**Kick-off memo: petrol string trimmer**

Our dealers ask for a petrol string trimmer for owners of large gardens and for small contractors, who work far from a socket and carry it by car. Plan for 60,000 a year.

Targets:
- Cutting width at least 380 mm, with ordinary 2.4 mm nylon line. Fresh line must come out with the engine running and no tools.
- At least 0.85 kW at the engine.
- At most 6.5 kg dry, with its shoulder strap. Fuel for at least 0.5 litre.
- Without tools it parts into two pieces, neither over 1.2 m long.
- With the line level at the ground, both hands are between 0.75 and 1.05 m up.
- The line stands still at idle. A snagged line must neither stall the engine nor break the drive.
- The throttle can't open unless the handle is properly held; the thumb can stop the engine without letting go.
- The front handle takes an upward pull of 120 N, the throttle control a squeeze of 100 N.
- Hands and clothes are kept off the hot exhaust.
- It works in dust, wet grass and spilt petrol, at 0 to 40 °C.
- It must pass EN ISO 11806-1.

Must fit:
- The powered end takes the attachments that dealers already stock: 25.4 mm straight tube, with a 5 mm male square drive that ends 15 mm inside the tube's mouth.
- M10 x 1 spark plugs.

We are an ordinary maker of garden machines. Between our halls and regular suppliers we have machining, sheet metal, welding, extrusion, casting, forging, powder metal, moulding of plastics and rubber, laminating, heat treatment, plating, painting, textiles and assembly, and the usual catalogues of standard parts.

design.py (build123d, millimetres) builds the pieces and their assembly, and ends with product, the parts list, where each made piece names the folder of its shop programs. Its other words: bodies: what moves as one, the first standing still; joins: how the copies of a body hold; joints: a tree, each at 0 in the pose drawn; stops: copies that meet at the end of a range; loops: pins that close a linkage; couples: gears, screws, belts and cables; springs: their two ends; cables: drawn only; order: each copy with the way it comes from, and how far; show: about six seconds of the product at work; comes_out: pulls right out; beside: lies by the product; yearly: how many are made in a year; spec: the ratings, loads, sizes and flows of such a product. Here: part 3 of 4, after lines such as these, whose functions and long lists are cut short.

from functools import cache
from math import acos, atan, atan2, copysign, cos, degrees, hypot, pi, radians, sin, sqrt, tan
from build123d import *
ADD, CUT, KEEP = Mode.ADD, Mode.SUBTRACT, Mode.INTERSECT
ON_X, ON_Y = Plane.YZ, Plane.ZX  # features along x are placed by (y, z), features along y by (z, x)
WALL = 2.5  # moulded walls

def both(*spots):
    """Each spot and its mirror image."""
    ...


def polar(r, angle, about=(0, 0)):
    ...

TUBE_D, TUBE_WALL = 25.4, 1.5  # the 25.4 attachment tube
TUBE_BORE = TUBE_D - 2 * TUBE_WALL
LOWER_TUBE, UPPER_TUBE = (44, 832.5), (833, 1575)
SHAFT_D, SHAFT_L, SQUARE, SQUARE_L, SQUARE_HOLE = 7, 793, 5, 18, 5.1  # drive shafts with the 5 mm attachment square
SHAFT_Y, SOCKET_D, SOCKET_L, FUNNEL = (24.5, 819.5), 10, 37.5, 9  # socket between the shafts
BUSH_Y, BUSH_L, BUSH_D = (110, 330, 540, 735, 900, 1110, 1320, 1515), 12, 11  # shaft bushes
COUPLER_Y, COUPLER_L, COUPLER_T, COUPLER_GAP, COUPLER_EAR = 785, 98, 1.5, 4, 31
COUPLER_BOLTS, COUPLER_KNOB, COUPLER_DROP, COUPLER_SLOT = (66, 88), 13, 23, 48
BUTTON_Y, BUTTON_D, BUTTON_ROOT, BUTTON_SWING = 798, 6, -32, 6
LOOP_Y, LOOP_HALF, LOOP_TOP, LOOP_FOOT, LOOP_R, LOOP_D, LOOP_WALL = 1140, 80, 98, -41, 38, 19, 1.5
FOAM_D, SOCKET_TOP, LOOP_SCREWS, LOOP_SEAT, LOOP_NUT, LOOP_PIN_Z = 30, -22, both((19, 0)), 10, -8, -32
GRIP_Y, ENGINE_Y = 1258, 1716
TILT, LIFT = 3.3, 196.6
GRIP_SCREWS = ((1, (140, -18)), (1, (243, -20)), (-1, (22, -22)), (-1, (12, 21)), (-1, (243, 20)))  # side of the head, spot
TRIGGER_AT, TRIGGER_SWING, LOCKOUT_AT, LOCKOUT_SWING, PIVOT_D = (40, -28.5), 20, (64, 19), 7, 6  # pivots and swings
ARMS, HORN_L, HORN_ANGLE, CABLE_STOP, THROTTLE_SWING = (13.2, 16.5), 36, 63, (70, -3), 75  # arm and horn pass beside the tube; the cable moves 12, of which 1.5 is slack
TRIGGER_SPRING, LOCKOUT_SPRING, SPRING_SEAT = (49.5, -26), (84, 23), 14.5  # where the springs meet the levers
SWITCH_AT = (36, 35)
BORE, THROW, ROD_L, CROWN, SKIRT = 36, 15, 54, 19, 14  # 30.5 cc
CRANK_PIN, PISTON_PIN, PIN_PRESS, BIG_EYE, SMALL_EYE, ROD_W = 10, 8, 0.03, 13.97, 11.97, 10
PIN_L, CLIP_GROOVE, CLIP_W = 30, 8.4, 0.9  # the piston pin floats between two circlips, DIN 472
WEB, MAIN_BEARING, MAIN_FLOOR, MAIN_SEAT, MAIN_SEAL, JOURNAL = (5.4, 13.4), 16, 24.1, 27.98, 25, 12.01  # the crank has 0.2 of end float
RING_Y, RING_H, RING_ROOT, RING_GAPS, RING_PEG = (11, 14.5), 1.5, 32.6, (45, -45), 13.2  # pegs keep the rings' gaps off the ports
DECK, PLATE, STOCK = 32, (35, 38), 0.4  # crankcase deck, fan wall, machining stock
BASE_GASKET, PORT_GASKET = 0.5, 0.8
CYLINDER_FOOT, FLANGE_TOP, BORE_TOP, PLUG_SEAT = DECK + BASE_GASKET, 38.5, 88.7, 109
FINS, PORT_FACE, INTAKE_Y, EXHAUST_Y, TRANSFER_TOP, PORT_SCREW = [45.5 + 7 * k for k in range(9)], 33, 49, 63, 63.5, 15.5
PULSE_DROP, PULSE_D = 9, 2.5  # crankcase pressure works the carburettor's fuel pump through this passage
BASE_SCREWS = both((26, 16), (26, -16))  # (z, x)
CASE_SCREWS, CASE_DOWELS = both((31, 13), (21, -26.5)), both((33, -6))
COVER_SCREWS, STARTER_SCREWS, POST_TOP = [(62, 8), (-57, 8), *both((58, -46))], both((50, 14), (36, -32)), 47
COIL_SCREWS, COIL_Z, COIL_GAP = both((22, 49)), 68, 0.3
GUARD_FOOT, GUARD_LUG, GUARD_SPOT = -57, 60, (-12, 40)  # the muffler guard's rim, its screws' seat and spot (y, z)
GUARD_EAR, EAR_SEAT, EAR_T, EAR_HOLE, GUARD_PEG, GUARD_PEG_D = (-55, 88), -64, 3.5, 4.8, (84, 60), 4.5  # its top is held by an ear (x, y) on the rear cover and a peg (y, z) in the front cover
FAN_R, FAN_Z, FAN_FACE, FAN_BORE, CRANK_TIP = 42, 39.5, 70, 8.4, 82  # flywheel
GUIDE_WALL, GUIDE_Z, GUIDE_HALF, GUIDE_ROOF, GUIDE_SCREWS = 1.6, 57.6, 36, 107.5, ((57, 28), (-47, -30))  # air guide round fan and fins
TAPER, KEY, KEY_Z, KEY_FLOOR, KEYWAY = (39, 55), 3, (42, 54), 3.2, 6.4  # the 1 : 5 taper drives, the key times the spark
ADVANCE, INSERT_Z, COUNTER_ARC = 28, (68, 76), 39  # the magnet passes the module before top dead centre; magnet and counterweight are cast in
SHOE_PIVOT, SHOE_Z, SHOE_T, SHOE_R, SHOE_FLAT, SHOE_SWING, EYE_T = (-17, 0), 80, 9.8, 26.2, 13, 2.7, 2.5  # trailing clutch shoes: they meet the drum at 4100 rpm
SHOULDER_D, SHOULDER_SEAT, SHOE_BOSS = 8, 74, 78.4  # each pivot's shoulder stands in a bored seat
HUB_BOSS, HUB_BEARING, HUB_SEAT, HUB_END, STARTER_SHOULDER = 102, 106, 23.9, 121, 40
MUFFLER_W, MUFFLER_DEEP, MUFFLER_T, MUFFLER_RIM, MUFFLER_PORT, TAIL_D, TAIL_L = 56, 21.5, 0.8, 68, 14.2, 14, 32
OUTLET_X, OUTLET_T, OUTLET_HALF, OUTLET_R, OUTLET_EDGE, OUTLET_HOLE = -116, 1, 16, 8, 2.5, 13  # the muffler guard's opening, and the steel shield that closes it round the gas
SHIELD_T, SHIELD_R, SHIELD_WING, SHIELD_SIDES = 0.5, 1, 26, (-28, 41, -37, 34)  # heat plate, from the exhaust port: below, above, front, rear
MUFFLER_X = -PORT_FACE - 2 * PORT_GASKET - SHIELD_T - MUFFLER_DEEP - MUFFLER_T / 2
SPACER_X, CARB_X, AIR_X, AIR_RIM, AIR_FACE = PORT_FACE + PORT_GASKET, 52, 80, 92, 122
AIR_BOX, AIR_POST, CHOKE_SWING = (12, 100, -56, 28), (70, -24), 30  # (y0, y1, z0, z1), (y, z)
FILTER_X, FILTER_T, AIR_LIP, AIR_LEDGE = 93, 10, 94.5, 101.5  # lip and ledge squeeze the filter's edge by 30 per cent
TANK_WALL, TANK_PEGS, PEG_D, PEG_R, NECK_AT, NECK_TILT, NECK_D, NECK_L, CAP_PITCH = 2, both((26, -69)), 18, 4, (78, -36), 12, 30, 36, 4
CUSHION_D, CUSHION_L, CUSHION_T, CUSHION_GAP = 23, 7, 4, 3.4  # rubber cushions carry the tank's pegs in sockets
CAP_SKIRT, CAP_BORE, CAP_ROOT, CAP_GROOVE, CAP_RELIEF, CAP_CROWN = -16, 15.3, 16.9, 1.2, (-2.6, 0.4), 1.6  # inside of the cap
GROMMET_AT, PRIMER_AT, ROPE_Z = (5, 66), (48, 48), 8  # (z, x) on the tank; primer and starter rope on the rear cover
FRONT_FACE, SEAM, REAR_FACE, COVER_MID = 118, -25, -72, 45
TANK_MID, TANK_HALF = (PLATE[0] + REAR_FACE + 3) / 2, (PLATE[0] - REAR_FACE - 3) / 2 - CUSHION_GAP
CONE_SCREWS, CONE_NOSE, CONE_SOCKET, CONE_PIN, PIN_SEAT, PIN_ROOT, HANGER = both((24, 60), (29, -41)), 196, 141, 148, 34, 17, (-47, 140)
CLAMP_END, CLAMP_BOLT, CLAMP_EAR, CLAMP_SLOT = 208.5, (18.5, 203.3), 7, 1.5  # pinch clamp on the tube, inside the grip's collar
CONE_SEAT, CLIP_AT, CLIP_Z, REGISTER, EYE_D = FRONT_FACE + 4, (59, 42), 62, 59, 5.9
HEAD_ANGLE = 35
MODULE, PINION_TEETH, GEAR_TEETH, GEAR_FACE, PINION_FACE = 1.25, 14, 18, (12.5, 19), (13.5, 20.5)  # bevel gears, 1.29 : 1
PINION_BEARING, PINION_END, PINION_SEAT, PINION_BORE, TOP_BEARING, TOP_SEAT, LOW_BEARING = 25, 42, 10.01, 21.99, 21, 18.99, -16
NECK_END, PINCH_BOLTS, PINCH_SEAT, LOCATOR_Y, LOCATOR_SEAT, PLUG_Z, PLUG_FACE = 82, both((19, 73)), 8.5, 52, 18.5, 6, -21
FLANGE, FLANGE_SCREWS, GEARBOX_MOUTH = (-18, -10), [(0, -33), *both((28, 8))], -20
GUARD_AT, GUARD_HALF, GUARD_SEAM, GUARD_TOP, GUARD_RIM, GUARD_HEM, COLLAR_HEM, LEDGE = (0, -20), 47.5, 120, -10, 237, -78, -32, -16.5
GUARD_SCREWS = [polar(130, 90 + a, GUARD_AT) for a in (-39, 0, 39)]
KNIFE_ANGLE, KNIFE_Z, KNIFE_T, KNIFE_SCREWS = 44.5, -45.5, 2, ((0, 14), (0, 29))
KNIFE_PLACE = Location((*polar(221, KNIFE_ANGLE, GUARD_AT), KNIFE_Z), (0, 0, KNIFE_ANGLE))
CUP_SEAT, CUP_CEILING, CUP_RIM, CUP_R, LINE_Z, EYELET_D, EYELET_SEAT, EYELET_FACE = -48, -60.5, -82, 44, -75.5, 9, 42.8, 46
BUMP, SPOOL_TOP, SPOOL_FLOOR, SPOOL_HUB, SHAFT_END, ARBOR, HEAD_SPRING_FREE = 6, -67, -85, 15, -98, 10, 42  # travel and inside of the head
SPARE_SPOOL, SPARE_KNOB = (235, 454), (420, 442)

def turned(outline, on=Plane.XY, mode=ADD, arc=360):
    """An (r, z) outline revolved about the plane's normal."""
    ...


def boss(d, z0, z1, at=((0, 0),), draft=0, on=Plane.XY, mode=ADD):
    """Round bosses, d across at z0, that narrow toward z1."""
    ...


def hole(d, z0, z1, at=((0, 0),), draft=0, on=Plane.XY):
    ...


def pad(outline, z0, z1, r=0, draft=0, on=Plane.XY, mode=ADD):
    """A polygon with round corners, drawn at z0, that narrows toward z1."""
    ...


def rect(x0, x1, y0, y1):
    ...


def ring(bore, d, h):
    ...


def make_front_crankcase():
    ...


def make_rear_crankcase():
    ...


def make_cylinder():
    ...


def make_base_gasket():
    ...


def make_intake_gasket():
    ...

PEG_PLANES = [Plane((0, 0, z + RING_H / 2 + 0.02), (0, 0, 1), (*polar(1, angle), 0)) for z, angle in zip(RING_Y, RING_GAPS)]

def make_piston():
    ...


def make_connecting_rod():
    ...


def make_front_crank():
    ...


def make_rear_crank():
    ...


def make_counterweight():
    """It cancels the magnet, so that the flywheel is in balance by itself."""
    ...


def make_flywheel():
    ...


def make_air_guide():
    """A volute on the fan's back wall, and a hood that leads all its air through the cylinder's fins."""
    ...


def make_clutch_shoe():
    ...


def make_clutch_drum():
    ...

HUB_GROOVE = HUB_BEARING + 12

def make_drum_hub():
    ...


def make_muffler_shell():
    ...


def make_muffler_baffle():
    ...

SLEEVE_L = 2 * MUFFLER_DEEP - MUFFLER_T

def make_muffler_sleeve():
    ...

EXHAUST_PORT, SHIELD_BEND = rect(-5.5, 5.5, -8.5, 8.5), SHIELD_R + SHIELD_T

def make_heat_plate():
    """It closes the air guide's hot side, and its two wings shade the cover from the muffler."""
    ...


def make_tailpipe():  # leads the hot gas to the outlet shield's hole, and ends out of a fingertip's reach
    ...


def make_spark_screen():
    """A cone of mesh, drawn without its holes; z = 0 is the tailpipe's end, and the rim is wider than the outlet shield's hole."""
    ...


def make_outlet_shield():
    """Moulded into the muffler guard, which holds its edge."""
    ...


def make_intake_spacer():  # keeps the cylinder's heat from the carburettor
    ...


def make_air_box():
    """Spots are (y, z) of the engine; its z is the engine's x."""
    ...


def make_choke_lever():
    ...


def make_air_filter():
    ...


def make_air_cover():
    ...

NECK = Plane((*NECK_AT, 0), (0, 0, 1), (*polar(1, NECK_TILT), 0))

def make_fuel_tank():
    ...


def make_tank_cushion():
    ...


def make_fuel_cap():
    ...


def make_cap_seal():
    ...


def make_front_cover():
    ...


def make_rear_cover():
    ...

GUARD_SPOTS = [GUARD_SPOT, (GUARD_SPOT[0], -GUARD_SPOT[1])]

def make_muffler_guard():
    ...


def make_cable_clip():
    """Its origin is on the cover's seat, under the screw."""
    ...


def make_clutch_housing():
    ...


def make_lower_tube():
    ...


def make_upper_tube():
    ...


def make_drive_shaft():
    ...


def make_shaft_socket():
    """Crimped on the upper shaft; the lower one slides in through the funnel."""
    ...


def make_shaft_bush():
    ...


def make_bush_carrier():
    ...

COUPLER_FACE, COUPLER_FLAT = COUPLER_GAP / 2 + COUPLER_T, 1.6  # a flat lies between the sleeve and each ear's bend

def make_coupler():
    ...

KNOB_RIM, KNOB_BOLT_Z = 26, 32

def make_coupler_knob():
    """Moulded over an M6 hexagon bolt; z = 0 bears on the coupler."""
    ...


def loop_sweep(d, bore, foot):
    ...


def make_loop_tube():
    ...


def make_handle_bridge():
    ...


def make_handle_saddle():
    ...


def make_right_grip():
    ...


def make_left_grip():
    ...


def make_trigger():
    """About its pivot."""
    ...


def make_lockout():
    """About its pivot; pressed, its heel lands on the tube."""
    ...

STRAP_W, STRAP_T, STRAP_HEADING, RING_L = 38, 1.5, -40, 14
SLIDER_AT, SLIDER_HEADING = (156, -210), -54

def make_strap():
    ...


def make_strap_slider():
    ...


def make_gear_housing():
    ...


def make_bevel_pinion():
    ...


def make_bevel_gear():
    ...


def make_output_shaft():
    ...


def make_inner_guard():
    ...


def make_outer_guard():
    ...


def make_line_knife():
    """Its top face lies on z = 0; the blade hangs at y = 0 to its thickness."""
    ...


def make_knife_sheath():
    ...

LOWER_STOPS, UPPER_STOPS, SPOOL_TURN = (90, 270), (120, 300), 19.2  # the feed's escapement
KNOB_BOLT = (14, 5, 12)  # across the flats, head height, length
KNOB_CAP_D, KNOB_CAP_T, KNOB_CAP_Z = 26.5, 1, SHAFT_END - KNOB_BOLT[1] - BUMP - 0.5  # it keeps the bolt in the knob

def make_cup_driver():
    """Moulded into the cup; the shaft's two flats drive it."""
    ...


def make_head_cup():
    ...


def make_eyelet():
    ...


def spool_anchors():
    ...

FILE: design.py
def make_spool():
    lip, hub, floor = CUP_RIM - BUMP, SPOOL_HUB, SPOOL_FLOOR + WALL
    with BuildPart() as spool:
        turned([(ARBOR / 2 + 0.1, SPOOL_FLOOR), (38, SPOOL_FLOOR), (38.3, lip - WALL), (49, lip - WALL), (49, lip - 0.3), (40.7, lip), (40.5, floor - 0.5), (hub, floor + 0.3),
                (hub, LINE_Z - 1.3), (35, LINE_Z - 0.6), (35, LINE_Z + 0.6), (hub, LINE_Z + 1.3), (hub, SPOOL_TOP - 2.7), (36, SPOOL_TOP - 2), (36, SPOOL_TOP),
                (12.2, SPOOL_TOP), (11.8, floor), (7.8, floor), (7.5, SPOOL_TOP - 3), (ARBOR / 2 + 0.25, SPOOL_TOP - 3)])
        for angle in range(0, 360, 60):  # tabs that meet the cup's stops
            pad(rect(34, 40.3, -4.5, 4.5), SPOOL_TOP - 2, SPOOL_TOP, on=Plane.XY.rotated((0, 0, angle)))
        for side in (1, -1):  # notches pinch the lines' ends while the spool is loaded
            pad(rect(side * 36.2, side * 42, -1.1, 1.1), SPOOL_TOP - 2, SPOOL_TOP, mode=CUT)
        hole(17, SPOOL_TOP, SPOOL_TOP - 0.6, [(24.5, 0)], 10)  # round recess
        add(spool_anchors(), mode=CUT)
    return spool.part


def make_bump_knob():
    top, rim, nose = SPOOL_FLOOR, SPOOL_FLOOR - 22, SHAFT_END - 16
    bead = [(KNOB_CAP_D / 2 + out, KNOB_CAP_Z - KNOB_CAP_T - low) for out, low in ((-0.4, 0.7), (0.05, -0.05))]  # the cap snaps in behind it
    with BuildPart() as knob:
        turned([(0, top), (8, top), (8.4, SHAFT_END + 2.5), (10.5, SHAFT_END + 2), (10.8, rim + 5.5), (33.8, rim + 5.5), (34.2, top - 0.5), (37, top - 0.5), (37.5, rim), (34.5, rim), (34, rim + 3),
                (16.4, rim + 3), (16, nose), (13.6, nose), *bead, (13, rim + 3), (10.6, rim + 3), (10.3, KNOB_CAP_Z), (0, KNOB_CAP_Z)])
        boss(22, top, rim, [polar(47.1, a) for a in range(15, 360, 30)], 1.3, mode=CUT)  # finger flutes
        hole(ARBOR + 0.45, top, SHAFT_END, draft=0.55)
        pad(hexagon(KNOB_BOLT[0] + 0.45), nose, SHAFT_END, draft=0.5, mode=CUT)
    return knob.part


def make_knob_bolt():
    """The knob slides on its hexagon and turns it."""
    with BuildPart() as bolt:
        pad(hexagon(KNOB_BOLT[0]), 0, -KNOB_BOLT[1])
        boss(6, 0, KNOB_BOLT[2])
    return bolt.part


def make_knob_cap():
    return stepped((KNOB_CAP_D, 0, KNOB_CAP_T))


def make_head_spring():
    return ring(18.8, 22, CUP_CEILING - SPOOL_FLOOR - WALL)


def make_spare_spring():
    return ring(18.8, 22, HEAD_SPRING_FREE)


def make_clutch_spring():
    return ring(5.8, 9, 2 * SHOE_FLAT)


def make_trigger_spring():
    return ring(4.2, 5.6, -SPRING_SEAT - TRIGGER_SPRING[1])


def make_lockout_spring():
    return ring(4.6, 6, LOCKOUT_SPRING[1] - SPRING_SEAT)


# Bought parts
def hexagon(across):
    return [polar(across / sqrt(3), a) for a in range(0, 360, 60)]


@cache
def cap_screw(d, length):
    with BuildPart() as screw:
        boss(d, 0, -length)
        boss(1.5 * d + 1, 0, d)
        pad(hexagon(d - 1), d, 0.45 * d, mode=CUT)
    return screw.part


@cache
def hex_bolt(d, length):
    with BuildPart() as bolt:
        boss(d, 0, -length)
        pad(hexagon({5: 8, 6: 10, 8: 13}[d]), 0, {5: 3.5, 6: 4, 8: 5.3}[d])
    return bolt.part


@cache
def pan_screw(d, length, point=0):
    with BuildPart() as screw:
        turned([(0, -length), (d / 2 - 0.4 * d * point, -length), (d / 2, 0.8 * d - length), (d / 2, 0), (0.95 * d, 0), (0.95 * d, 0.45 * d), (0.6 * d, 0.78 * d), (0, 0.78 * d)])
        for outline in (rect(-0.45 * d, 0.45 * d, -0.4, 0.4), rect(-0.4, 0.4, -0.45 * d, 0.45 * d)):
            pad(outline, d, 0.4 * d, mode=CUT)
    return screw.part


@cache
def lock_nut(d):
    across, height, collar, top = {4: (7, 3.2, 6.6, 5), 5: (8, 4.7, 7.5, 6.2), 8: (13, 6.8, 12.2, 9.2)}[d]
    with BuildPart() as part:
        pad(hexagon(across), 0, height)
        boss(collar, height, top)
        hole(d, 0, top)
    return part.part


def stepped(*steps, bore=0):
    """Round steps (d, z0, z1)."""
    with BuildPart() as part:
        for step in steps:
            boss(*step)
        if bore:
            hole(bore, -100, 100)
    return part.part


def bearing(bore, d, width):
    """Inner ring and outer ring."""
    parting = round(bore + 0.32 * (d - bore), 1)
    return ring(bore, parting, width), ring(parting + 0.6, d, width)


def open_ring(bore, d, h, gap):
    with BuildPart() as part:
        add(ring(bore, d, h))
        pad(rect(-gap / 2, gap / 2, 0, d), 0, h, mode=CUT)
    return part.part


def make_piston_ring():
    with BuildPart() as part:
        add(open_ring(33, BORE - 0.02, RING_H, 0.3))
        pad(rect(-0.9, 0.9, 0, RING_PEG + 4.2), 0, RING_H, mode=CUT)  # its ends are notched for the peg
    return part.part


NEEDLE_D, NEEDLE_WALL = 1.5, 0.5  # both drawn cup needle bearings are as wide as the rod


def needle_cup(bore):
    with BuildPart() as cup:
        Cylinder(bore / 2 + NEEDLE_D + NEEDLE_WALL, ROD_W)
        fillet(cup.edges().filter_by(GeomType.CIRCLE), 0.8 * NEEDLE_WALL)  # drawn and rolled over
        Cylinder(bore / 2 + NEEDLE_D, ROD_W - 2 * NEEDLE_WALL, mode=CUT)
        Cylinder(bore / 2 + 0.2 * NEEDLE_D, ROD_W, mode=CUT)  # the lips keep the cage in
    return cup.part


def needles(bore, count):
    middle, room = (bore + NEEDLE_D) / 2, ROD_W - 2 * NEEDLE_WALL
    with BuildPart() as part:
        Cylinder(middle + 0.25 * NEEDLE_D, room - 0.2)  # the cage
        Cylinder(middle - 0.2 * NEEDLE_D, room, mode=CUT)
        with PolarLocations(middle, count):
            Cylinder(NEEDLE_D / 2 - 0.01, room - 0.4 * NEEDLE_D - 0.6)
    return part.part


def ground_pin(d, length, bore=0):
    with BuildPart() as pin:
        add(stepped((d, -length / 2, length / 2), bore=bore))
        chamfer(pin.edges().filter_by(GeomType.CIRCLE), 0.4)
    return pin.part


def make_shaft_circlip():
    """DIN 471, 12 x 1."""
    with BuildPart() as clip:
        boss(14.38, 0, 1, [(0, 0.36)])
        pad(rect(-5.05, 5.05, -10, -3.45), 0, 1)
        boss(18.1, 0, 1, mode=KEEP)
        hole(11.5, 0, 1)
        pad(rect(-1.65, 1.65, -10, 0), 0, 1, mode=CUT)
        hole(1.7, 0, 1, both((3.35, -6.54)))
    return clip.part


def make_key():
    with BuildPart() as key:
        with BuildSketch(ON_Y.offset(KEY_FLOOR)):
            with Locations((sum(KEY_Z) / 2, 0)):
                SlotOverall(KEY_Z[1] - KEY_Z[0], KEY)
        extrude(amount=KEY)
    return key.part


def make_magnet():
    with BuildPart() as magnet:
        pad([(-13, 33), (13, 33), (8.5, FAN_R), (-8.5, FAN_R)], *INSERT_Z, on=Plane.XY.rotated((0, 0, ADVANCE)))
        turned([(0, FAN_FACE - 4), (FAN_R, FAN_FACE - 4), (FAN_R - 0.2, 78), (0, 78)], mode=KEEP)  # its pole shoes lie flush with the rim
    return magnet.part


def make_exhaust_gasket():
    with BuildPart() as gasket:
        pad(rect(-10.5, 10.5, -21.5, 21.5), 0, PORT_GASKET, 5)
        pad(EXHAUST_PORT, 0, PORT_GASKET, 4, mode=CUT)
        hole(5.5, 0, PORT_GASKET, [(0, PORT_SCREW), (0, -PORT_SCREW)])
    return gasket.part


def make_ignition_module():
    with BuildPart() as module:
        pad([(-28, 54), (-28, 44), (-18, 44), (-18, 36), (18, 36), (18, 44), (28, 44), (28, 54), (16, 62), (-16, 62)], COIL_Z, COIL_Z + 8)  # laminations
        pad(rect(-12, 12, 46, 76), COIL_Z - 10, COIL_Z + 14, 4)
        hole(2 * (FAN_R + COIL_GAP), 0, 100)
        hole(4.5, 0, 100, COIL_SCREWS)
    return module.part


def make_spark_plug():
    with BuildPart() as plug:
        boss(10, 0, -9.5)
        boss(2, -9.5, -11.5)
        boss(14, 0, 5)
        pad(hexagon(16), 5, 11)
        boss(10, 11, 31)
    return plug.part


def make_plug_cap():
    with BuildPart() as cap:
        boss(17, 14, 39)
        fillet(cap.edges().sort_by(Axis.Z)[-1], 4)
        boss(13, 0, 17, [(0, 30)], on=ON_X)
        hole(9.7, 14, 31)
    return cap.part


BARREL_AT = ((CARB_X + AIR_X) / 2, 66, 0)

def make_carburettor():
    x = BARREL_AT[0]
    with BuildPart() as carb:
        pad(rect(34, BARREL_AT[1], -21, 21), CARB_X, AIR_X, 3, on=ON_X)
        pad(rect(-16, 16, CARB_X + 1, AIR_X - 1), 22, 34, 4, on=ON_Y)  # pump and metering body
        boss(4, 22, 14, [(12, x - 5), (12, x + 5)], on=ON_Y)  # hose nipples
        pad(rect(18, 21, CARB_X + 1, CARB_X + 9), 60, 74, on=ON_Y)  # cable stop
        hole(11, CARB_X, AIR_X, [(INTAKE_Y, 0)], on=ON_X)
        hole(PULSE_D, CARB_X, CARB_X + 4, [(INTAKE_Y - PULSE_DROP, 0)], on=ON_X)  # pulse port
        hole(5.5, CARB_X, AIR_X, [(INTAKE_Y, PORT_SCREW), (INTAKE_Y, -PORT_SCREW)], on=ON_X)
        hole(6.1, 57, BARREL_AT[1], [(0, x)], on=ON_Y)
    return carb.part


def make_throttle_lever():
    with BuildPart() as lever:
        boss(6, -9, 1, on=ON_Y)
        pad([(5, 4), (-5, 4), (-9, -8), (-3, -11), (5, -3)], 0.5, 3, 2, on=ON_Y)
    return lever.part


def make_primer():
    with BuildPart() as primer:
        turned([(0, -9), (6.2, -9), (7.5, -3.1), (6.95, -3.1), (6.95, 0), (11, 0), (11, 2), (9, 2), (8.5, 10), (5, 14), (0, 15)])
        boss(4, -9, -16, both((3.5, 0)))  # hose nipples
    return primer.part


def make_recoil_starter():
    """From its feet outward; it reaches in through the rear cover to the pawl cup."""
    with BuildPart() as starter:
        turned([(30, -24), (39, -24), (40, 3), (39, ROPE_Z + 1), (33, ROPE_Z + 8), (0, ROPE_Z + 8), (0, -12), (30, -12)])
        for x, y in STARTER_SCREWS:
            pad(rect(30, hypot(x, y) + 5.5, -5.5, 5.5), 0, 3, 4, on=Plane.XY.rotated((0, 0, degrees(atan2(y, x)))))
        hole(5.5, 0, 3, STARTER_SCREWS)
        boss(15, 30, 46, [(ROPE_Z, 0)], on=ON_Y)  # rope guide
        hole(8.1, 38, 46, [(ROPE_Z, 0)], on=ON_Y)
    return starter.part


def make_starter_grip():
    with BuildPart() as grip:
        pad([(-6, 0), (6, 0), (8, 12), (28, 16), (28, 26), (-28, 26), (-28, 16), (-8, 12)], -6, 6, 3)
        boss(8, 0, -8, on=ON_Y)
    return grip.part

HOSE_PITCH = 5.6


def make_tank_grommet():
    with BuildPart() as grommet:
        add(stepped((16, 0, 2.5), (12.5, 0, -3), (14, -3, -5)))
        hole(3.6, -5, 2.5, [(0, HOSE_PITCH / 2), (0, -HOSE_PITCH / 2)])  # they grip the 4 mm hoses
    return grommet.part


def make_stop_switch():
    with BuildPart() as switch:
        pad(rect(-8.5, 8.5, -10.5, 10.5), 0, 1.5, 1)
        pad(rect(-6.4, 6.4, -8.5, 8.5), -12, 0)
        pad(rect(-8, 8, -10, 10), -5, -3.2)
        for y in (-4, 4):
            pad(rect(-2.4, 2.4, y - 0.4, y + 0.4), -17, -12)
        pad(rect(-5.6, 5.6, -8, 8), -2, 2, mode=CUT)
    return switch.part


def make_switch_slider():
    with BuildPart() as slider:
        pad([(-8, -2), (5, -2), (5, 2.5), (1, 5), (-2, 5), (-8, 2.5)], -5.5, 5.5, on=ON_X)
    return slider.part


def make_snap_button():
    r = TUBE_BORE / 2
    with BuildPart() as button:
        boss(BUTTON_D, r - 1, TUBE_D / 2 + COUPLER_T + 1.3)
        fillet(button.edges().sort_by(Axis.Z)[-1], 1.5)
        pad(rect(-3.5, 3.5, BUTTON_ROOT, 5), r - 1.2, r - 0.6)
    return button.part


def make_snap_clip():
    """The button's other end, which springs out against the bore."""
    with BuildPart() as clip:
        turned(rect(TUBE_BORE / 2 - 0.7, TUBE_BORE / 2 + 0.1, BUTTON_ROOT - 8, BUTTON_ROOT), ON_Y.rotated((0, -150, 0)), arc=300)
    return clip.part


HOOK_L, HOOK_SWING = 65.8, 33


def wire_loop(outline, r, d):
    with BuildPart() as loop:
        with BuildLine() as path:
            FilletPolyline(*outline, radius=r, close=True)
        with BuildSketch(Plane(path.line.edges()[0] @ 0.5, z_dir=path.line.edges()[0] % 0.5)):
            Circle(d / 2)
        sweep(path=path.line)
    return loop.part


def make_strap_hook():
    return wire_loop([(-10, 0), (10, 0), (5.5, -HOOK_L), (-5.5, -HOOK_L)], 5, 2.5)


def make_strap_ring():
    return wire_loop(rect(-RING_L, 0, -25, 25), 5, 3)


def make_line_coil():
    with BuildPart() as coil:
        turned(rect(SPOOL_HUB, 31, -2, 2))
        with Locations((0, 0, -1.15), (0, 0, 1.15)):
            Torus(31, 1.2)
    return coil.part


# Places
TUBE = Location((0, 0, LIFT), (-TILT, 0, 0))
HEAD = TUBE * Rot(-HEAD_ANGLE, 0, 0)
ENGINE = TUBE * Location((0, ENGINE_Y, 0), (90, 0, 0))
REAR = ENGINE * Rot(0, 180, 0)
PINION = TUBE * Rot(-90, 0, 0) * Rot(0, 0, -90)
PISTON = ENGINE * Location((0, THROW + ROD_L, 0), (-90, 0, 0))
INTAKE = ENGINE * ON_X.location
TANK = ENGINE * Pos(0, 0, TANK_MID)
FILLER = TANK * NECK.location * Pos(0, 0, NECK_L)
GRIP, LOOP, COUPLER = (TUBE * Pos(0, y, 0) for y in (GRIP_Y, LOOP_Y, COUPLER_Y))
KNIFE = HEAD * KNIFE_PLACE
SPINDLE = HEAD * Rot(0, 0, -360 / GEAR_TEETH)
HOOK = ENGINE * Location((0, *HANGER), (0, 0, HOOK_SWING))
STRAP = Pos((HOOK * Pos(0, 3 - HOOK_L, 0)).position + (*polar(RING_L, STRAP_HEADING), 0))
SPARE = Location((*SPARE_SPOOL, BUMP + WALL - CUP_RIM), (0, 0, 25))
UPTURNED = Location((*SPARE_KNOB, SPOOL_FLOOR), (180, 0, 0))
SHOES = [ENGINE * Location((0, 0, SHOE_Z), (0, 0, angle)) for angle in (0, 180)]
PORT_SCREWS = [[(y, PORT_SCREW), (y, -PORT_SCREW)] for y in (INTAKE_Y, EXHAUST_Y)]
COIL_LEVELS = (LINE_Z + 3.5, LINE_Z - 3.7)


def at(frame, z, spot=(0, 0), on=Plane.XY, flip=False, turn=0):
    return frame * on.location * Location((*spot, z), (180 * flip, 0, turn))


if __name__ == "__main__":
    main_inner, main_outer = bearing(12, 28, 8)
    hub_inner, hub_outer = bearing(12, 24, 6)
    pinion_inner, pinion_outer = bearing(10, 22, 6)
    top_inner, top_outer = bearing(6, 19, 6)
    main_seats = [at(ENGINE, MAIN_BEARING), at(REAR, MAIN_BEARING)]
    gasket, shell, shoe, spool, knob, knob_bolt, coil = make_intake_gasket(), make_muffler_shell(), make_clutch_shoe(), make_spool(), make_bump_knob(), make_knob_bolt(), make_line_coil()
    shaft, bush, carrier, eyelet, washer, cushion = make_drive_shaft(), make_shaft_bush(), make_bush_carrier(), make_eyelet(), ring(5.3, 10, 1), make_tank_cushion()
    assembly = Compound(children=[
        ENGINE * make_front_crankcase(),  # Front crankcase-1
        REAR * make_rear_crankcase(),  # Rear crankcase-1
        *[at(ENGINE, -5, spot) * stepped((4, 0, 10)) for spot in CASE_DOWELS],  # Case dowel
        *[at(REAR, PLATE[1], spot) * cap_screw(5, 50) for spot in CASE_SCREWS],  # Case screw
        *[seat * main_inner for seat in main_seats],  # Main bearing inner
        *[seat * main_outer for seat in main_seats],  # Main bearing outer
        *[at(half, MAIN_SEAL) * ring(12, 22.1, 7) for half in (ENGINE, REAR)],  # Crank seal
        ENGINE * make_front_crank(),  # Front crank-1
        REAR * make_rear_crank(),  # Rear crank-1
        at(ENGINE, 0, (0, THROW)) * ground_pin(CRANK_PIN, 26),  # Crank pin-1
        at(ENGINE, 0, (0, THROW)) * needle_cup(CRANK_PIN),  # Needle cup-1
        at(ENGINE, 0, (0, THROW)) * needles(CRANK_PIN, 18),  # Needles-1
        at(ENGINE, 0, (0, THROW)) * make_connecting_rod(),  # Connecting rod-1
        at(PISTON, 0, on=ON_Y) * needle_cup(PISTON_PIN),  # Small end cup-1
        at(PISTON, 0, on=ON_Y) * needles(PISTON_PIN, 15),  # Small end needles-1
        at(PISTON, 0, on=ON_Y) * ground_pin(PISTON_PIN, PIN_L - 0.2, 5),  # Piston pin-1
        *[at(PISTON, side * (PIN_L / 2 + 0.05), on=ON_Y, flip=side < 0) * open_ring(6.2, CLIP_GROOVE, 0.8, 2) for side in (1, -1)],  # Pin circlip
        PISTON * make_piston(),  # Piston-1
        *[at(PISTON, RING_PEG, on=plane) * stepped((1.5, 0, 4)) for plane in PEG_PLANES],  # Ring peg
        *[at(PISTON, z, turn=angle - 90) * make_piston_ring() for z, angle in zip(RING_Y, RING_GAPS)],  # Piston ring
        at(ENGINE, DECK, on=ON_Y) * make_base_gasket(),  # Base gasket-1
        ENGINE * make_cylinder(),  # Cylinder-1
        *[at(ENGINE, FLANGE_TOP, spot, ON_Y) * cap_screw(5, 14) for spot in BASE_SCREWS],  # Cylinder screw
        at(ENGINE, PLUG_SEAT, on=ON_Y) * make_spark_plug(),  # Spark plug-1
        at(ENGINE, PLUG_SEAT, on=ON_Y, turn=90) * make_plug_cap(),  # Plug cap-1
        ENGINE * make_key(),  # Key-1
        ENGINE * make_flywheel(),  # Flywheel-1
        ENGINE * make_magnet(),  # Magnet-1
        ENGINE * make_counterweight(),  # Counterweight-1
        at(ENGINE, FAN_FACE) * ring(8.4, 16, 1.6),  # Flywheel washer-1
        at(ENGINE, FAN_FACE + 1.6) * lock_nut(8),  # Flywheel nut-1
        ENGINE * make_air_guide(),  # Air guide-1
        *[at(ENGINE, PLATE[1] + WALL, spot) * pan_screw(4, 10) for spot in GUIDE_SCREWS],  # Guide screw
        ENGINE * make_ignition_module(),  # Ignition module-1
        *[at(ENGINE, COIL_Z + 8, spot) * cap_screw(4, 16) for spot in COIL_SCREWS],  # Module screw
        *[at(place, SHOE_BOSS - SHOE_Z, SHOE_PIVOT) * ring(8.4, 16, 1.6) for place in SHOES],  # Shoe washer
        *[place * shoe for place in SHOES],  # Clutch shoe
        *[at(place, SHOULDER_SEAT - SHOE_Z, SHOE_PIVOT) * stepped((6, 0, -11), (SHOULDER_D - 0.02, 0, 16), (13, 16, 21.5)) for place in SHOES],  # Shoe screw
        at(ENGINE, -SHOE_FLAT, (SHOE_Z + SHOE_T - EYE_T / 2, 0), ON_Y) * make_clutch_spring(),  # Clutch spring-1
        at(REAR, STARTER_SHOULDER) * stepped((16, 0, 8), (44, 8, 16), bore=8),  # Pawl cup-1
        at(REAR, -REAR_FACE) * make_recoil_starter(),  # Recoil starter-1
        at(REAR, ROPE_Z - REAR_FACE, (0, 46)) * make_starter_grip(),  # Starter grip-1
        *[at(REAR, 3 - REAR_FACE, spot) * cap_screw(5, 40) for spot in STARTER_SCREWS],  # Starter screw
        *[at(INTAKE, -x, (EXHAUST_Y, 0), flip=True) * make_exhaust_gasket() for x in (PORT_FACE, SPACER_X + SHIELD_T)],  # Exhaust gasket
        at(INTAKE, -SPACER_X, (EXHAUST_Y, 0), flip=True) * make_heat_plate(),  # Heat plate-1
        *[at(INTAKE, MUFFLER_X + side * MUFFLER_T / 2, (EXHAUST_Y, 0), flip=side < 0, turn=90) * shell for side in (1, -1)],  # Muffler shell
        at(INTAKE, MUFFLER_X - MUFFLER_T / 2, (EXHAUST_Y, 0), turn=90) * make_muffler_baffle(),  # Muffler baffle-1
        at(INTAKE, MUFFLER_X - SLEEVE_L / 2 + 1, (EXHAUST_Y, 0), flip=True) * make_tailpipe(),  # Tailpipe-1
        at(INTAKE, MUFFLER_X - SLEEVE_L / 2 + 1 - TAIL_L, (EXHAUST_Y, 0), flip=True) * make_spark_screen(),  # Spark screen-1
        *[at(INTAKE, MUFFLER_X - SLEEVE_L / 2, spot) * make_muffler_sleeve() for spot in PORT_SCREWS[1]],  # Muffler sleeve
        *[at(INTAKE, MUFFLER_X - SLEEVE_L / 2 - MUFFLER_T, spot, flip=True) * cap_screw(5, 55) for spot in PORT_SCREWS[1]],  # Muffler screw
        *[at(INTAKE, x, (INTAKE_Y, 0), turn=90) * gasket for x in (PORT_FACE, CARB_X - PORT_GASKET)],  # Intake gasket
        at(INTAKE, SPACER_X, (INTAKE_Y, 0), turn=90) * make_intake_spacer(),  # Intake spacer-1
        ENGINE * make_carburettor(),  # Carburettor-1
        ENGINE * Pos(BARREL_AT) * make_throttle_lever(),  # Throttle lever-1
        INTAKE * make_air_box(),  # Air box-1
        *[at(INTAKE, AIR_X, spot) * stepped((7, 0, WALL), (9, WALL, WALL + 1), bore=5.3) for spot in PORT_SCREWS[0]],  # Air box sleeve
        *[at(INTAKE, AIR_X + WALL + 1, spot) * cap_screw(5, 60) for spot in PORT_SCREWS[0]],  # Carburettor screw
        at(INTAKE, AIR_X + WALL, AIR_POST) * make_choke_lever(),  # Choke lever-1
        at(INTAKE, AIR_LEDGE - 1, AIR_POST) * Torus(5.25, 1.25),  # Choke ring-1
        at(INTAKE, FILTER_X) * make_air_filter(),  # Air filter-1
        INTAKE * make_air_cover(),  # Air cover-1
        at(INTAKE, AIR_LEDGE + WALL, AIR_POST) * pan_screw(4.2, 16, 1),  # Air cover screw-1
        TANK * make_fuel_tank(),  # Fuel tank-1
        *[at(TANK, side * (TANK_HALF + CUSHION_GAP), spot, flip=side < 0) * cushion for side in (1, -1) for spot in TANK_PEGS],  # Tank cushion
        at(TANK, -6, GROMMET_AT, ON_Y) * make_tank_grommet(),  # Tank grommet-1
        FILLER * make_fuel_cap(),  # Fuel cap-1
        FILLER * make_cap_seal(),  # Cap seal-1
        FILLER * stepped((5.5, -4, -2.5), (3, -2.5, 0.4), (7.2, 0.4, CAP_CROWN), (6.3, CAP_CROWN, 4.3), (9, 4.3, 5.3)),  # Cap vent-1
        ENGINE * make_front_cover(),  # Front cover-1
        *[at(ENGINE, POST_TOP, spot) * stepped((6.9, 0, 4), (9.5, 4, 5), bore=5.2) for spot in COVER_SCREWS],  # Cover sleeve
        *[at(ENGINE, POST_TOP + 5, spot) * cap_screw(5, 14) for spot in COVER_SCREWS],  # Cover screw
        ENGINE * make_rear_cover(),  # Rear cover-1
        at(ENGINE, REAR_FACE, PRIMER_AT, flip=True) * make_primer(),  # Primer-1
        ENGINE * make_muffler_guard(),  # Muffler guard-1
        at(INTAKE, OUTLET_X, (EXHAUST_Y, 0)) * make_outlet_shield(),  # Outlet shield-1
        *[at(INTAKE, -GUARD_LUG - 3, spot, flip=True) * cap_screw(5, 10) for spot in GUARD_SPOTS],  # Muffler guard screw
        at(ENGINE, EAR_SEAT - EAR_T, GUARD_EAR, flip=True) * pan_screw(4.2, 13, 1),  # Ear screw-1
        at(ENGINE, CLIP_Z, CLIP_AT) * make_cable_clip(),  # Cable clip-1
        at(ENGINE, CLIP_Z + 13, CLIP_AT) * pan_screw(4.2, 22, 1),  # Clip screw-1
        ENGINE * make_clutch_drum(),  # Clutch drum-1
        ENGINE * make_drum_hub(),  # Drum hub-1
        *[at(ENGINE, HUB_BEARING + z) * hub_inner for z in (0, 6)],  # Hub bearing inner
        *[at(ENGINE, HUB_BEARING + z) * hub_outer for z in (0, 6)],  # Hub bearing outer
        at(ENGINE, HUB_BEARING - 1.2) * open_ring(20.4, 25.2, 1.2, 5),  # Hub circlip-1
        *[place * make_shaft_circlip() for place in (at(ENGINE, HUB_GROOVE), at(HEAD, LOW_BEARING - 1))],  # Shaft circlip
        ENGINE * make_clutch_housing(),  # Clutch housing-1
        *[at(ENGINE, CONE_SEAT, spot) * pan_screw(4.8, 19, 1) for spot in CONE_SCREWS],  # Housing screw
        *[at(INTAKE, side * PIN_SEAT, (0, CONE_PIN), flip=side < 0) * pan_screw(4.2, 28, 1) for side in (1, -1)],  # Tube screw

        at(INTAKE, CLAMP_EAR, CLAMP_BOLT) * cap_screw(5, 20),  # Clamp screw-1
        at(INTAKE, -CLAMP_EAR, CLAMP_BOLT, flip=True) * lock_nut(5),  # Clamp nut-1
        TUBE * Pos(0, UPPER_TUBE[0], 0) * make_upper_tube(),  # Upper tube-1
        TUBE * Pos(0, LOWER_TUBE[0], 0) * make_lower_tube(),  # Lower tube-1
        *[TUBE * Pos(0, y, 0) * shaft for y in SHAFT_Y],  # Drive shaft
        at(TUBE, SHAFT_Y[1] + SQUARE_L - SOCKET_L, on=ON_Y) * make_shaft_socket(),  # Shaft socket-1
        *[at(TUBE, y, on=ON_Y) * ring(SHAFT_D - 0.1, 15, 0.3) for y in (BUSH_Y[0] - 2.3, BUSH_Y[-1] + BUSH_L + 2)],  # Shaft retainer
        *[at(TUBE, y, on=ON_Y) * bush for y in BUSH_Y],  # Shaft bush
        *[at(TUBE, y, on=ON_Y) * carrier for y in BUSH_Y],  # Bush carrier
        TUBE * Pos(0, BUTTON_Y, 0) * make_snap_button(),  # Snap button-1
        TUBE * Pos(0, BUTTON_Y, 0) * make_snap_clip(),  # Snap clip-1
        COUPLER * make_coupler(),  # Coupler-1
        *[at(COUPLER, COUPLER_FACE, (y, -COUPLER_DROP), ON_X) * cap_screw(5, 14) for y in COUPLER_BOLTS],  # Coupler bolt
        *[at(COUPLER, -COUPLER_FACE, (y, -COUPLER_DROP), ON_X, True) * lock_nut(5) for y in COUPLER_BOLTS],  # Coupler nut
        at(COUPLER, -COUPLER_FACE, (COUPLER_KNOB, -COUPLER_DROP), ON_X, True) * stepped((8.75, -0.9, 0), (11, 0, 4), bore=6),  # Clinch nut-1
        at(COUPLER, COUPLER_FACE, (COUPLER_KNOB, -COUPLER_DROP), ON_X) * make_coupler_knob(),  # Coupler knob-1

        at(COUPLER, COUPLER_FACE + KNOB_BOLT_Z, (COUPLER_KNOB, -COUPLER_DROP), ON_X) * hex_bolt(6, 45),  # Knob stud-1
        LOOP * make_handle_bridge(),  # Handle bridge-1
        LOOP * make_handle_saddle(),  # Handle saddle-1
        LOOP * make_loop_tube(),  # Loop tube-1
        LOOP * loop_sweep(FOAM_D, LOOP_D - 0.5, SOCKET_TOP),  # Foam grip-1
        *[at(LOOP, 13.5, (LOOP_PIN_Z, x), ON_Y) * pan_screw(4.2, 13, 1) for x in (LOOP_HALF, -LOOP_HALF)],  # Loop screw
        *[at(LOOP, LOOP_SEAT, spot) * cap_screw(5, 25) for spot in LOOP_SCREWS],  # Handle screw
        *[at(LOOP, LOOP_NUT, spot, flip=True) * lock_nut(5) for spot in LOOP_SCREWS],  # Handle nut
        GRIP * make_left_grip(),  # Left grip-1
        GRIP * make_right_grip(),  # Right grip-1
        *[at(GRIP, 4 * side, spot, ON_X, side < 0) * pan_screw(3.5, 13, 1) for side, spot in GRIP_SCREWS],  # Grip screw
        GRIP * Pos(0, *TRIGGER_AT) * make_trigger(),  # Trigger-1
        GRIP * Pos(0, *LOCKOUT_AT) * make_lockout(),  # Lockout-1
        at(GRIP, TRIGGER_SPRING[1], (0, TRIGGER_SPRING[0])) * make_trigger_spring(),  # Trigger spring-1
        at(GRIP, SPRING_SEAT, (0, LOCKOUT_SPRING[0])) * make_lockout_spring(),  # Lockout spring-1
        GRIP * Pos(0, *SWITCH_AT) * make_stop_switch(),  # Stop switch-1
        GRIP * Pos(0, *SWITCH_AT) * make_switch_slider(),  # Switch slider-1
        HOOK * make_strap_hook(),  # Strap hook-1
        at(STRAP, 0, turn=STRAP_HEADING) * make_strap_ring(),  # Strap ring-1
        STRAP * make_strap(),  # Strap-1
        at(STRAP, -3, SLIDER_AT, turn=SLIDER_HEADING) * make_strap_slider(),  # Strap slider-1
        HEAD * make_gear_housing(),  # Gear housing-1
        PINION * make_bevel_pinion(),  # Bevel pinion-1
        *[at(PINION, PINION_BEARING + z) * pinion_inner for z in (0, 6)],  # Pinion bearing inner
        *[at(PINION, PINION_BEARING + z) * pinion_outer for z in (0, 6)],  # Pinion bearing outer
        at(PINION, PINION_BEARING + 12) * open_ring(18, 23, 1, 5),  # Pinion circlip-1
        SPINDLE * make_bevel_gear(),  # Bevel gear-1
        SPINDLE * make_output_shaft(),  # Output shaft-1
        at(HEAD, LOW_BEARING) * main_inner,  # Output bearing inner-1
        at(HEAD, LOW_BEARING) * main_outer,  # Output bearing outer-1
        at(HEAD, TOP_BEARING) * top_inner,  # Top bearing inner-1
        at(HEAD, TOP_BEARING) * top_outer,  # Top bearing outer-1
        at(HEAD, LOW_BEARING - 1.2) * open_ring(23.6, 29.4, 1.2, 6),  # Output circlip-1
        *[at(TUBE, z, spot) * washer for z, spot in ((PINCH_SEAT, PINCH_BOLTS[0]), (PINCH_SEAT, PINCH_BOLTS[1]), (LOCATOR_SEAT, (0, LOCATOR_Y)))],  # Washer
        *[at(TUBE, PINCH_SEAT + 1, spot) * hex_bolt(5, 20) for spot in PINCH_BOLTS],  # Pinch bolt
        at(TUBE, LOCATOR_SEAT + 1, (0, LOCATOR_Y)) * hex_bolt(5, 10),  # Locating bolt-1
        at(HEAD, PLUG_FACE, (0, PLUG_Z), ON_X, True) * ring(8.2, 14, 1),  # Plug washer-1
        at(HEAD, PLUG_FACE - 1, (0, PLUG_Z), ON_X, True) * hex_bolt(8, 8),  # Grease plug-1
        HEAD * make_inner_guard(),  # Inner guard-1
        *[at(HEAD, FLANGE[0] - 4.5, spot) * ring(5.3, 15, 1) for spot in FLANGE_SCREWS],  # Flange washer
        *[at(HEAD, FLANGE[0] - 4.5, spot, flip=True) * cap_screw(5, 12) for spot in FLANGE_SCREWS],  # Flange screw
        HEAD * make_outer_guard(),  # Outer guard-1
        *[at(HEAD, LEDGE, spot, flip=True) * pan_screw(4.2, 16, 1) for spot in GUARD_SCREWS],  # Guard screw
        KNIFE * make_line_knife(),  # Line knife-1
        *[at(KNIFE, WALL, spot) * pan_screw(4, 10) for spot in KNIFE_SCREWS],  # Knife screw
        *[at(KNIFE, -KNIFE_T, spot, flip=True) * lock_nut(4) for spot in KNIFE_SCREWS],  # Knife nut
        KNIFE * make_knife_sheath(),  # Knife sheath-1
        SPINDLE * make_head_cup(),  # Head cup-1
        at(SPINDLE, CUP_CEILING + WALL) * make_cup_driver(),  # Cup driver-1
        *[at(SPINDLE, side * EYELET_SEAT, (0, LINE_Z), ON_X, side < 0) * eyelet for side in (1, -1)],  # Eyelet
        at(HEAD, SPOOL_FLOOR + WALL) * make_head_spring(),  # Head spring-1
        at(SPARE, SPOOL_FLOOR + WALL) * make_spare_spring(),  # Spare spring-1
        *[place * spool for place in (SPINDLE * Rot(0, 0, SPOOL_TURN), SPARE * Rot(0, 0, -80))],  # Spool
        *[at(place, z) * coil for place in (HEAD, SPARE) for z in COIL_LEVELS],  # Line coil
        *[place * knob for place in (SPINDLE, UPTURNED)],  # Bump knob
        *[at(place, SHAFT_END) * knob_bolt for place in (SPINDLE, UPTURNED)],  # Knob bolt
        *[at(place, KNOB_CAP_Z - KNOB_CAP_T) * make_knob_cap() for place in (SPINDLE, UPTURNED)],  # Knob cap
    ])


def point(frame, *xyz):
    return [round(v, 3) for v in (frame * Pos(*xyz)).position]


def way(frame, *xyz):
    return [round(v, 5) for v in ((frame * Pos(*xyz)).position - frame.position).normalized()]


def copies(name, *numbers):
    return [f"{name}-{k}" for k in numbers or (1,)]


def made(material, finish, *names, **more):
    return {name: {"folder": name.lower().replace(" ", "_"), "material": material, "finish": finish, **more} for name in names}


def bought(what, *names, **more):
    return {name: {"bought": what, **more} for name in names}


def thread(male, d, pitch, start, end, **more):
    return {"male": male, "d": d, "pitch": pitch, "from": start, "to": end, **more}


def put(names, toward=None, travel=60, **more):
    names = [names] if isinstance(names, str) else names
    return {"put": [n if n[0] == "@" or n[-1].isdigit() else n + "-1" for n in names], **({"from": toward, "travel": travel} if toward else {}), **more}


def rings(name, k=1):
    return [f"{name} bearing inner-{k}", f"{name} bearing outer-{k}"]


def hinge(name, on, frame, xyz, axis, **more):
    return {"name": name, "type": "hinge", "on": on, "moves": name, "at": point(frame, *xyz), "axis": way(frame, *axis), **more}


def slide(name, on, frame, xyz, axis, **more):
    return {**hinge(name, on, frame, xyz, axis, **more), "type": "slide"}


def lead(d, finish, *stations):
    return {"d": d, "finish": finish, "through": [[body, point(frame, *xyz), way(frame, *heading)] for body, frame, xyz, heading in stations]}


ORANGE, BLACK, DARK, GREY = "#f2701e plastic", "#1c1d1d plastic", "#363938 plastic", "#747f86 plastic"
CARBURETTOR = "diaphragm carburettor, rotary valve with return spring and purge nipple, holes 31"
BIG_END, SMALL_END = "drawn cup needle bearing HK1010, 10 x 14 x 10", "drawn cup needle bearing HK0810, 8 x 12 x 10"
SLING = "polyester sling 38 mm with steel ring and spring clip"
X, Y, Z = (1, 0, 0), (0, 1, 0), (0, 0, 1)
RIGHT, LEFT = [1, 0, 0], [-1, 0, 0]
FORE, AFT, UP, DOWN = way(TUBE, 0, -1, 0), way(TUBE, *Y), way(TUBE, *Z), way(TUBE, 0, 0, -1)
OVER, UNDER = way(HEAD, *Z), way(HEAD, 0, 0, -1)
THROUGH_CONDUIT = [("frame", GRIP, (0, 255, -27), (0, 0.5, -1)), ("frame", ENGINE, (38, -62, 132), (1, 0, -1)), ("frame", ENGINE, (67, -4, 80), (-0.1, 1, -0.6)), ("frame", ENGINE, (CLIP_AT[0], 21, CLIP_Z + 5), (0, 1, -0.3))]
INTO_COVER = ("frame", ENGINE, (CLIP_AT[0], 30, CLIP_Z - 5), (0, 0.5, -1))
HORN_EYE = polar(HORN_L, HORN_ANGLE, TRIGGER_AT)
IN_SHEATH = [("frame", GRIP, (-16, CABLE_STOP[0] + 1.5, CABLE_STOP[1]), (0.2, 1, -0.5)), ("frame", GRIP, (-10.3, 90, -11.5), Y), ("frame", GRIP, (-10.3, 215, -11.5), Y), ("frame", GRIP, (-14, 243, -12), (0.4, 0.8, -0.8)),
             *THROUGH_CONDUIT, INTO_COVER, ("frame", ENGINE, (CARB_X + 5, 70, 21), (0, 0, -1))]
PICKUP, T_BAR = (30, -86, GROMMET_AT[0]), (15, -62, 0)


def through_grommet(side):
    return [("frame", TANK, (GROMMET_AT[1] + side * HOSE_PITCH / 2, y, GROMMET_AT[0]), Y) for y in (-12, -3)]


def to_primer(side):
    return [("frame", ENGINE, (68, 7 + 2 * side, -24), (0, 0.2, -1)), ("frame", ENGINE, (62, 36 + 3 * side, -40), (-0.7, 1, -0.3)), ("frame", ENGINE, (PRIMER_AT[0] + 3.5 * side, PRIMER_AT[1], REAR_FACE + 16), (0, 0, -1))]


product = {
    "name": "Petrol string trimmer, 30 cc",
    "yearly": 60000,
    "pieces": {
        **made("aluminium A380", "aluminium", "Front crankcase", "Rear crankcase", "Cylinder", "Piston", "Flywheel"),
        **made("aluminium A356", "aluminium", "Gear housing"),
        **made("case-hardening steel 16MnCr5", "steel", "Bevel pinion", "Bevel gear"),
        **made("case-hardening steel 16MnCr5", "steel", "Front crank", threads=[thread(True, 8, 1.25, [0, 0, FAN_FACE + 1], [0, 0, CRANK_TIP])]),
        **made("case-hardening steel 16MnCr5", "steel", "Rear crank", threads=[thread(True, 8, 1.25, [0, 0, STARTER_SHOULDER + 2], [0, 0, STARTER_SHOULDER + 12])]),
        **made("alloy steel 42CrMo4", "steel", "Connecting rod", "Drive shaft", "Shaft socket"),
        # the knob bolt's M6 is left-hand, so that the ground's drag on the knob tightens it
        **made("alloy steel 42CrMo4", "steel", "Output shaft", threads=[thread(False, 6, 1, [0, 0, SHAFT_END], [0, 0, SHAFT_END + 14], left=True)]),
        **made("bolt steel 23MnB4", "zinc steel", "Knob bolt", threads=[thread(True, 6, 1, [0, 0, 12], [0, 0, 1], left=True)]),
        **made("sintered steel", "steel", "Clutch shoe", "Counterweight", "Cup driver"),
        **made("sintered bronze", "bronze", "Shaft bush"),
        **made("steel DC01", "steel", "Clutch drum"),
        **made("steel DC01", "black paint", "Muffler shell", "Muffler baffle", "Outlet shield"),  # silicone paint that bears 600 C
        **made("mild steel S235", "black paint", "Tailpipe"),
        **made("galvanised steel DX51D", "zinc steel", "Heat plate", "Knob cap"),
        **made("structural steel S355", "black paint", "Coupler"),
        **made("mild steel S235", "steel", "Drum hub", "Muffler sleeve"),
        **made("steel C45", "blackened steel", "Line knife"),
        **made("spring steel", "steel", "Clutch spring"),
        **made("spring steel", "zinc steel", "Trigger spring", "Lockout spring", "Head spring", "Spare spring"),
        **made("aluminium 6061-T6", "aluminium", "Upper tube", "Lower tube"),
        **made("aluminium 6063-T6", "aluminium", "Loop tube"),
        **made("aluminium 5052-H32", "aluminium", "Eyelet"),
        **made("PA6-GF30", ORANGE, "Front cover", "Rear cover", "Muffler guard", "Trigger", "Lockout", "Choke lever"),
        **made("PA6-GF30", BLACK, "Clutch housing", "Head cup", "Spool", "Cable clip", "Air guide"),
        **made("PA6-GF30", DARK, "Handle bridge", "Handle saddle", "Coupler knob"),
        **made("PA6-GF30", GREY, "Left grip", "Right grip"),
        **made("PA6", BLACK, "Bump knob", "Strap slider"),
        **made("PP", DARK, "Inner guard", "Outer guard", "Air box", "Air cover"),
        **made("PP", "#1f8a63 plastic", "Knife sheath", flexible=True),
        **made("HDPE", "#e9e9e6 plastic", "Fuel tank"),
        **made("HDPE", BLACK, "Fuel cap"),
        **made("bakelite", BLACK, "Intake spacer"),
        **made("rubber NBR", "black rubber", "Bush carrier", "Cap seal", "Tank cushion"),
        **made("card", "card", "Base gasket", "Intake gasket"),  # fuel-proof fibre jointing
        **made("foam", "#c9b458 plastic", "Air filter"),  # open-cell, fuel-proof polyurethane
        **bought("graphite exhaust gasket 43 x 21 x 0.8", "Exhaust gasket", material="graphite on steel", finish="grey paint", grams=1),
        **bought("spark screen for a 12 mm pipe, mesh cone with 0.5 mm holes", "Spark screen", material="stainless steel mesh", finish="steel", grams=1),
        **{f"{name} bearing {part}": {"bought": f"ball bearing {kind}, 12 x 28 x 8", "material": "bearing steel", "finish": "steel", "grams": grams}
           for name, kind in (("Main", "6001 C3, open"), ("Output", "6001-2RS C3, sealed")) for part, grams in (("inner", 6), ("outer", 15))},
        **bought("BEARING 6901", "Hub bearing inner", "Hub bearing outer"),  # these and the next are sealed, 2RS
        **bought("BEARING 6900", "Pinion bearing inner", "Pinion bearing outer"),
        **bought("BEARING 626", "Top bearing inner", "Top bearing outer"),
        **bought(BIG_END, "Needle cup", material="case-hardened sheet steel", finish="steel", grams=2.25),
        **bought(BIG_END, "Needles", material="bearing steel 100Cr6 needles in a steel cage", finish="steel", grams=1.84),
        **bought(SMALL_END, "Small end cup", material="case-hardened sheet steel", finish="steel", grams=1.9),
        **bought(SMALL_END, "Small end needles", material="bearing steel 100Cr6 needles in a steel cage", finish="steel", grams=1.5),
        **bought("rotary shaft seal 12 x 22 x 7, FKM", "Crank seal", material="rubber FKM", finish="black rubber", grams=4),
        **bought("bearing roller 10 h6 x 26, hardened", "Crank pin", material="hardened steel", finish="steel", grams=16),
        **bought("piston pin 8 x 5 x 30, hardened and ground", "Piston pin", material="hardened steel", finish="steel", grams=7),
        **bought("bore circlip DIN 472 8 x 0.8, groove 8.4 x 0.9", "Pin circlip", material="spring steel", finish="blackened steel", grams=0.1),
        **bought("piston ring 36 x 1.5, notched for a peg", "Piston ring", material="cast iron", finish="blackened steel", grams=2, flexible=True),
        **bought("parallel key DIN 6885 A 3 x 3 x 12", "Key", material="steel", finish="steel", grams=1),
        **bought("magneto magnet with pole shoes, for an 84 mm flywheel", "Magnet", material="ferrite and steel", finish="steel", grams=10),
        **bought("shoulder screw 8 x 16, M6, ISO 7379, 12.9", "Shoe screw", material="alloy steel 12.9", finish="blackened steel", grams=13, threads=[thread(True, 6, 1, [0, 0, 0], [0, 0, -11])]),
        **bought("shaft circlip DIN 471 12 x 1, groove 11.5 x 1.1", "Shaft circlip", material="spring steel", finish="blackened steel", grams=0.5),
        **bought("bore circlip DIN 472 22 x 1, groove 23 x 1.1", "Pinion circlip", material="spring steel", finish="blackened steel", grams=1),
        **bought("bore circlip DIN 472 24 x 1.2, groove 25.2 x 1.3", "Hub circlip", material="spring steel", finish="blackened steel", grams=1.4),
        **bought("push-on retainer for a 7 mm shaft", "Shaft retainer", material="spring steel", finish="blackened steel", grams=0.3, flexible=True),
        **bought("flanged compression limiter M5, 7 x 2.5", "Air box sleeve", material="steel", finish="zinc steel", grams=0.6),
        **bought("flanged compression limiter M5, 6.9 x 4", "Cover sleeve", material="steel", finish="zinc steel", grams=0.9),
        **bought("large or penny washer ISO7093 M5, 15 x 1, zinc steel", "Flange washer", material="mild steel", finish="zinc steel", grams=1.21),
        **bought("bore circlip DIN 472 28 x 1.2, groove 29.4 x 1.3", "Output circlip", material="spring steel", finish="blackened steel", grams=1.8),
        **bought("spark plug M10 x 1, 9.5 reach", "Spark plug", material="steel and ceramic", finish="steel", grams=25, threads=[thread(True, 10, 1, [0, 0, 0], [0, 0, -9.5])]),
        **bought("spark plug cap", "Plug cap", material="rubber", finish="black rubber", grams=12),
        **bought("transistor magneto ignition module", "Ignition module", material="steel and epoxy", finish=BLACK, grams=110),
        **bought(CARBURETTOR, "Carburettor", material="aluminium", finish="aluminium", grams=90),
        **bought(CARBURETTOR, "Throttle lever", material="steel", finish="zinc steel", grams=5),
        **bought("recoil starter with rope and grip", "Recoil starter", material="nylon", finish=ORANGE, grams=130),
        **bought("recoil starter with rope and grip", "Starter grip", material="nylon", finish=BLACK, grams=15),
        **bought("starter pawl cup M8", "Pawl cup", material="steel", finish="zinc steel", grams=35, threads=[thread(False, 8, 1.25, [0, 0, 0], [0, 0, 16])]),
        **bought("fuel hose grommet 12, two holes, NBR", "Tank grommet", material="rubber NBR", finish="black rubber", grams=2),
        **bought("snap-in primer bulb 22, with check valves", "Primer", material="nylon and fuel-proof rubber", finish="clear", grams=5),
        **bought("duckbill tank vent 6, FKM, with retainer cord and T-bar", "Cap vent", material="rubber FKM", finish="white plastic", grams=0.5),
        **bought("slide stop switch 21 x 17, 1-pole", "Stop switch", material="nylon", finish=BLACK, grams=4),
        **bought("slide stop switch 21 x 17, 1-pole", "Switch slider", material="nylon", finish=ORANGE, grams=1),
        **bought("tube snap button 6 mm, single, for 25 mm tube", "Snap button", "Snap clip", material="spring steel", finish="zinc steel", grams=2, flexible=True),
        **bought("foam grip tube 19 x 30", "Foam grip", material="foam", finish="#2b2d2c rubber", grams=20),
        **bought(SLING, "Strap hook", material="spring steel", finish="blackened steel", grams=7, flexible=True),
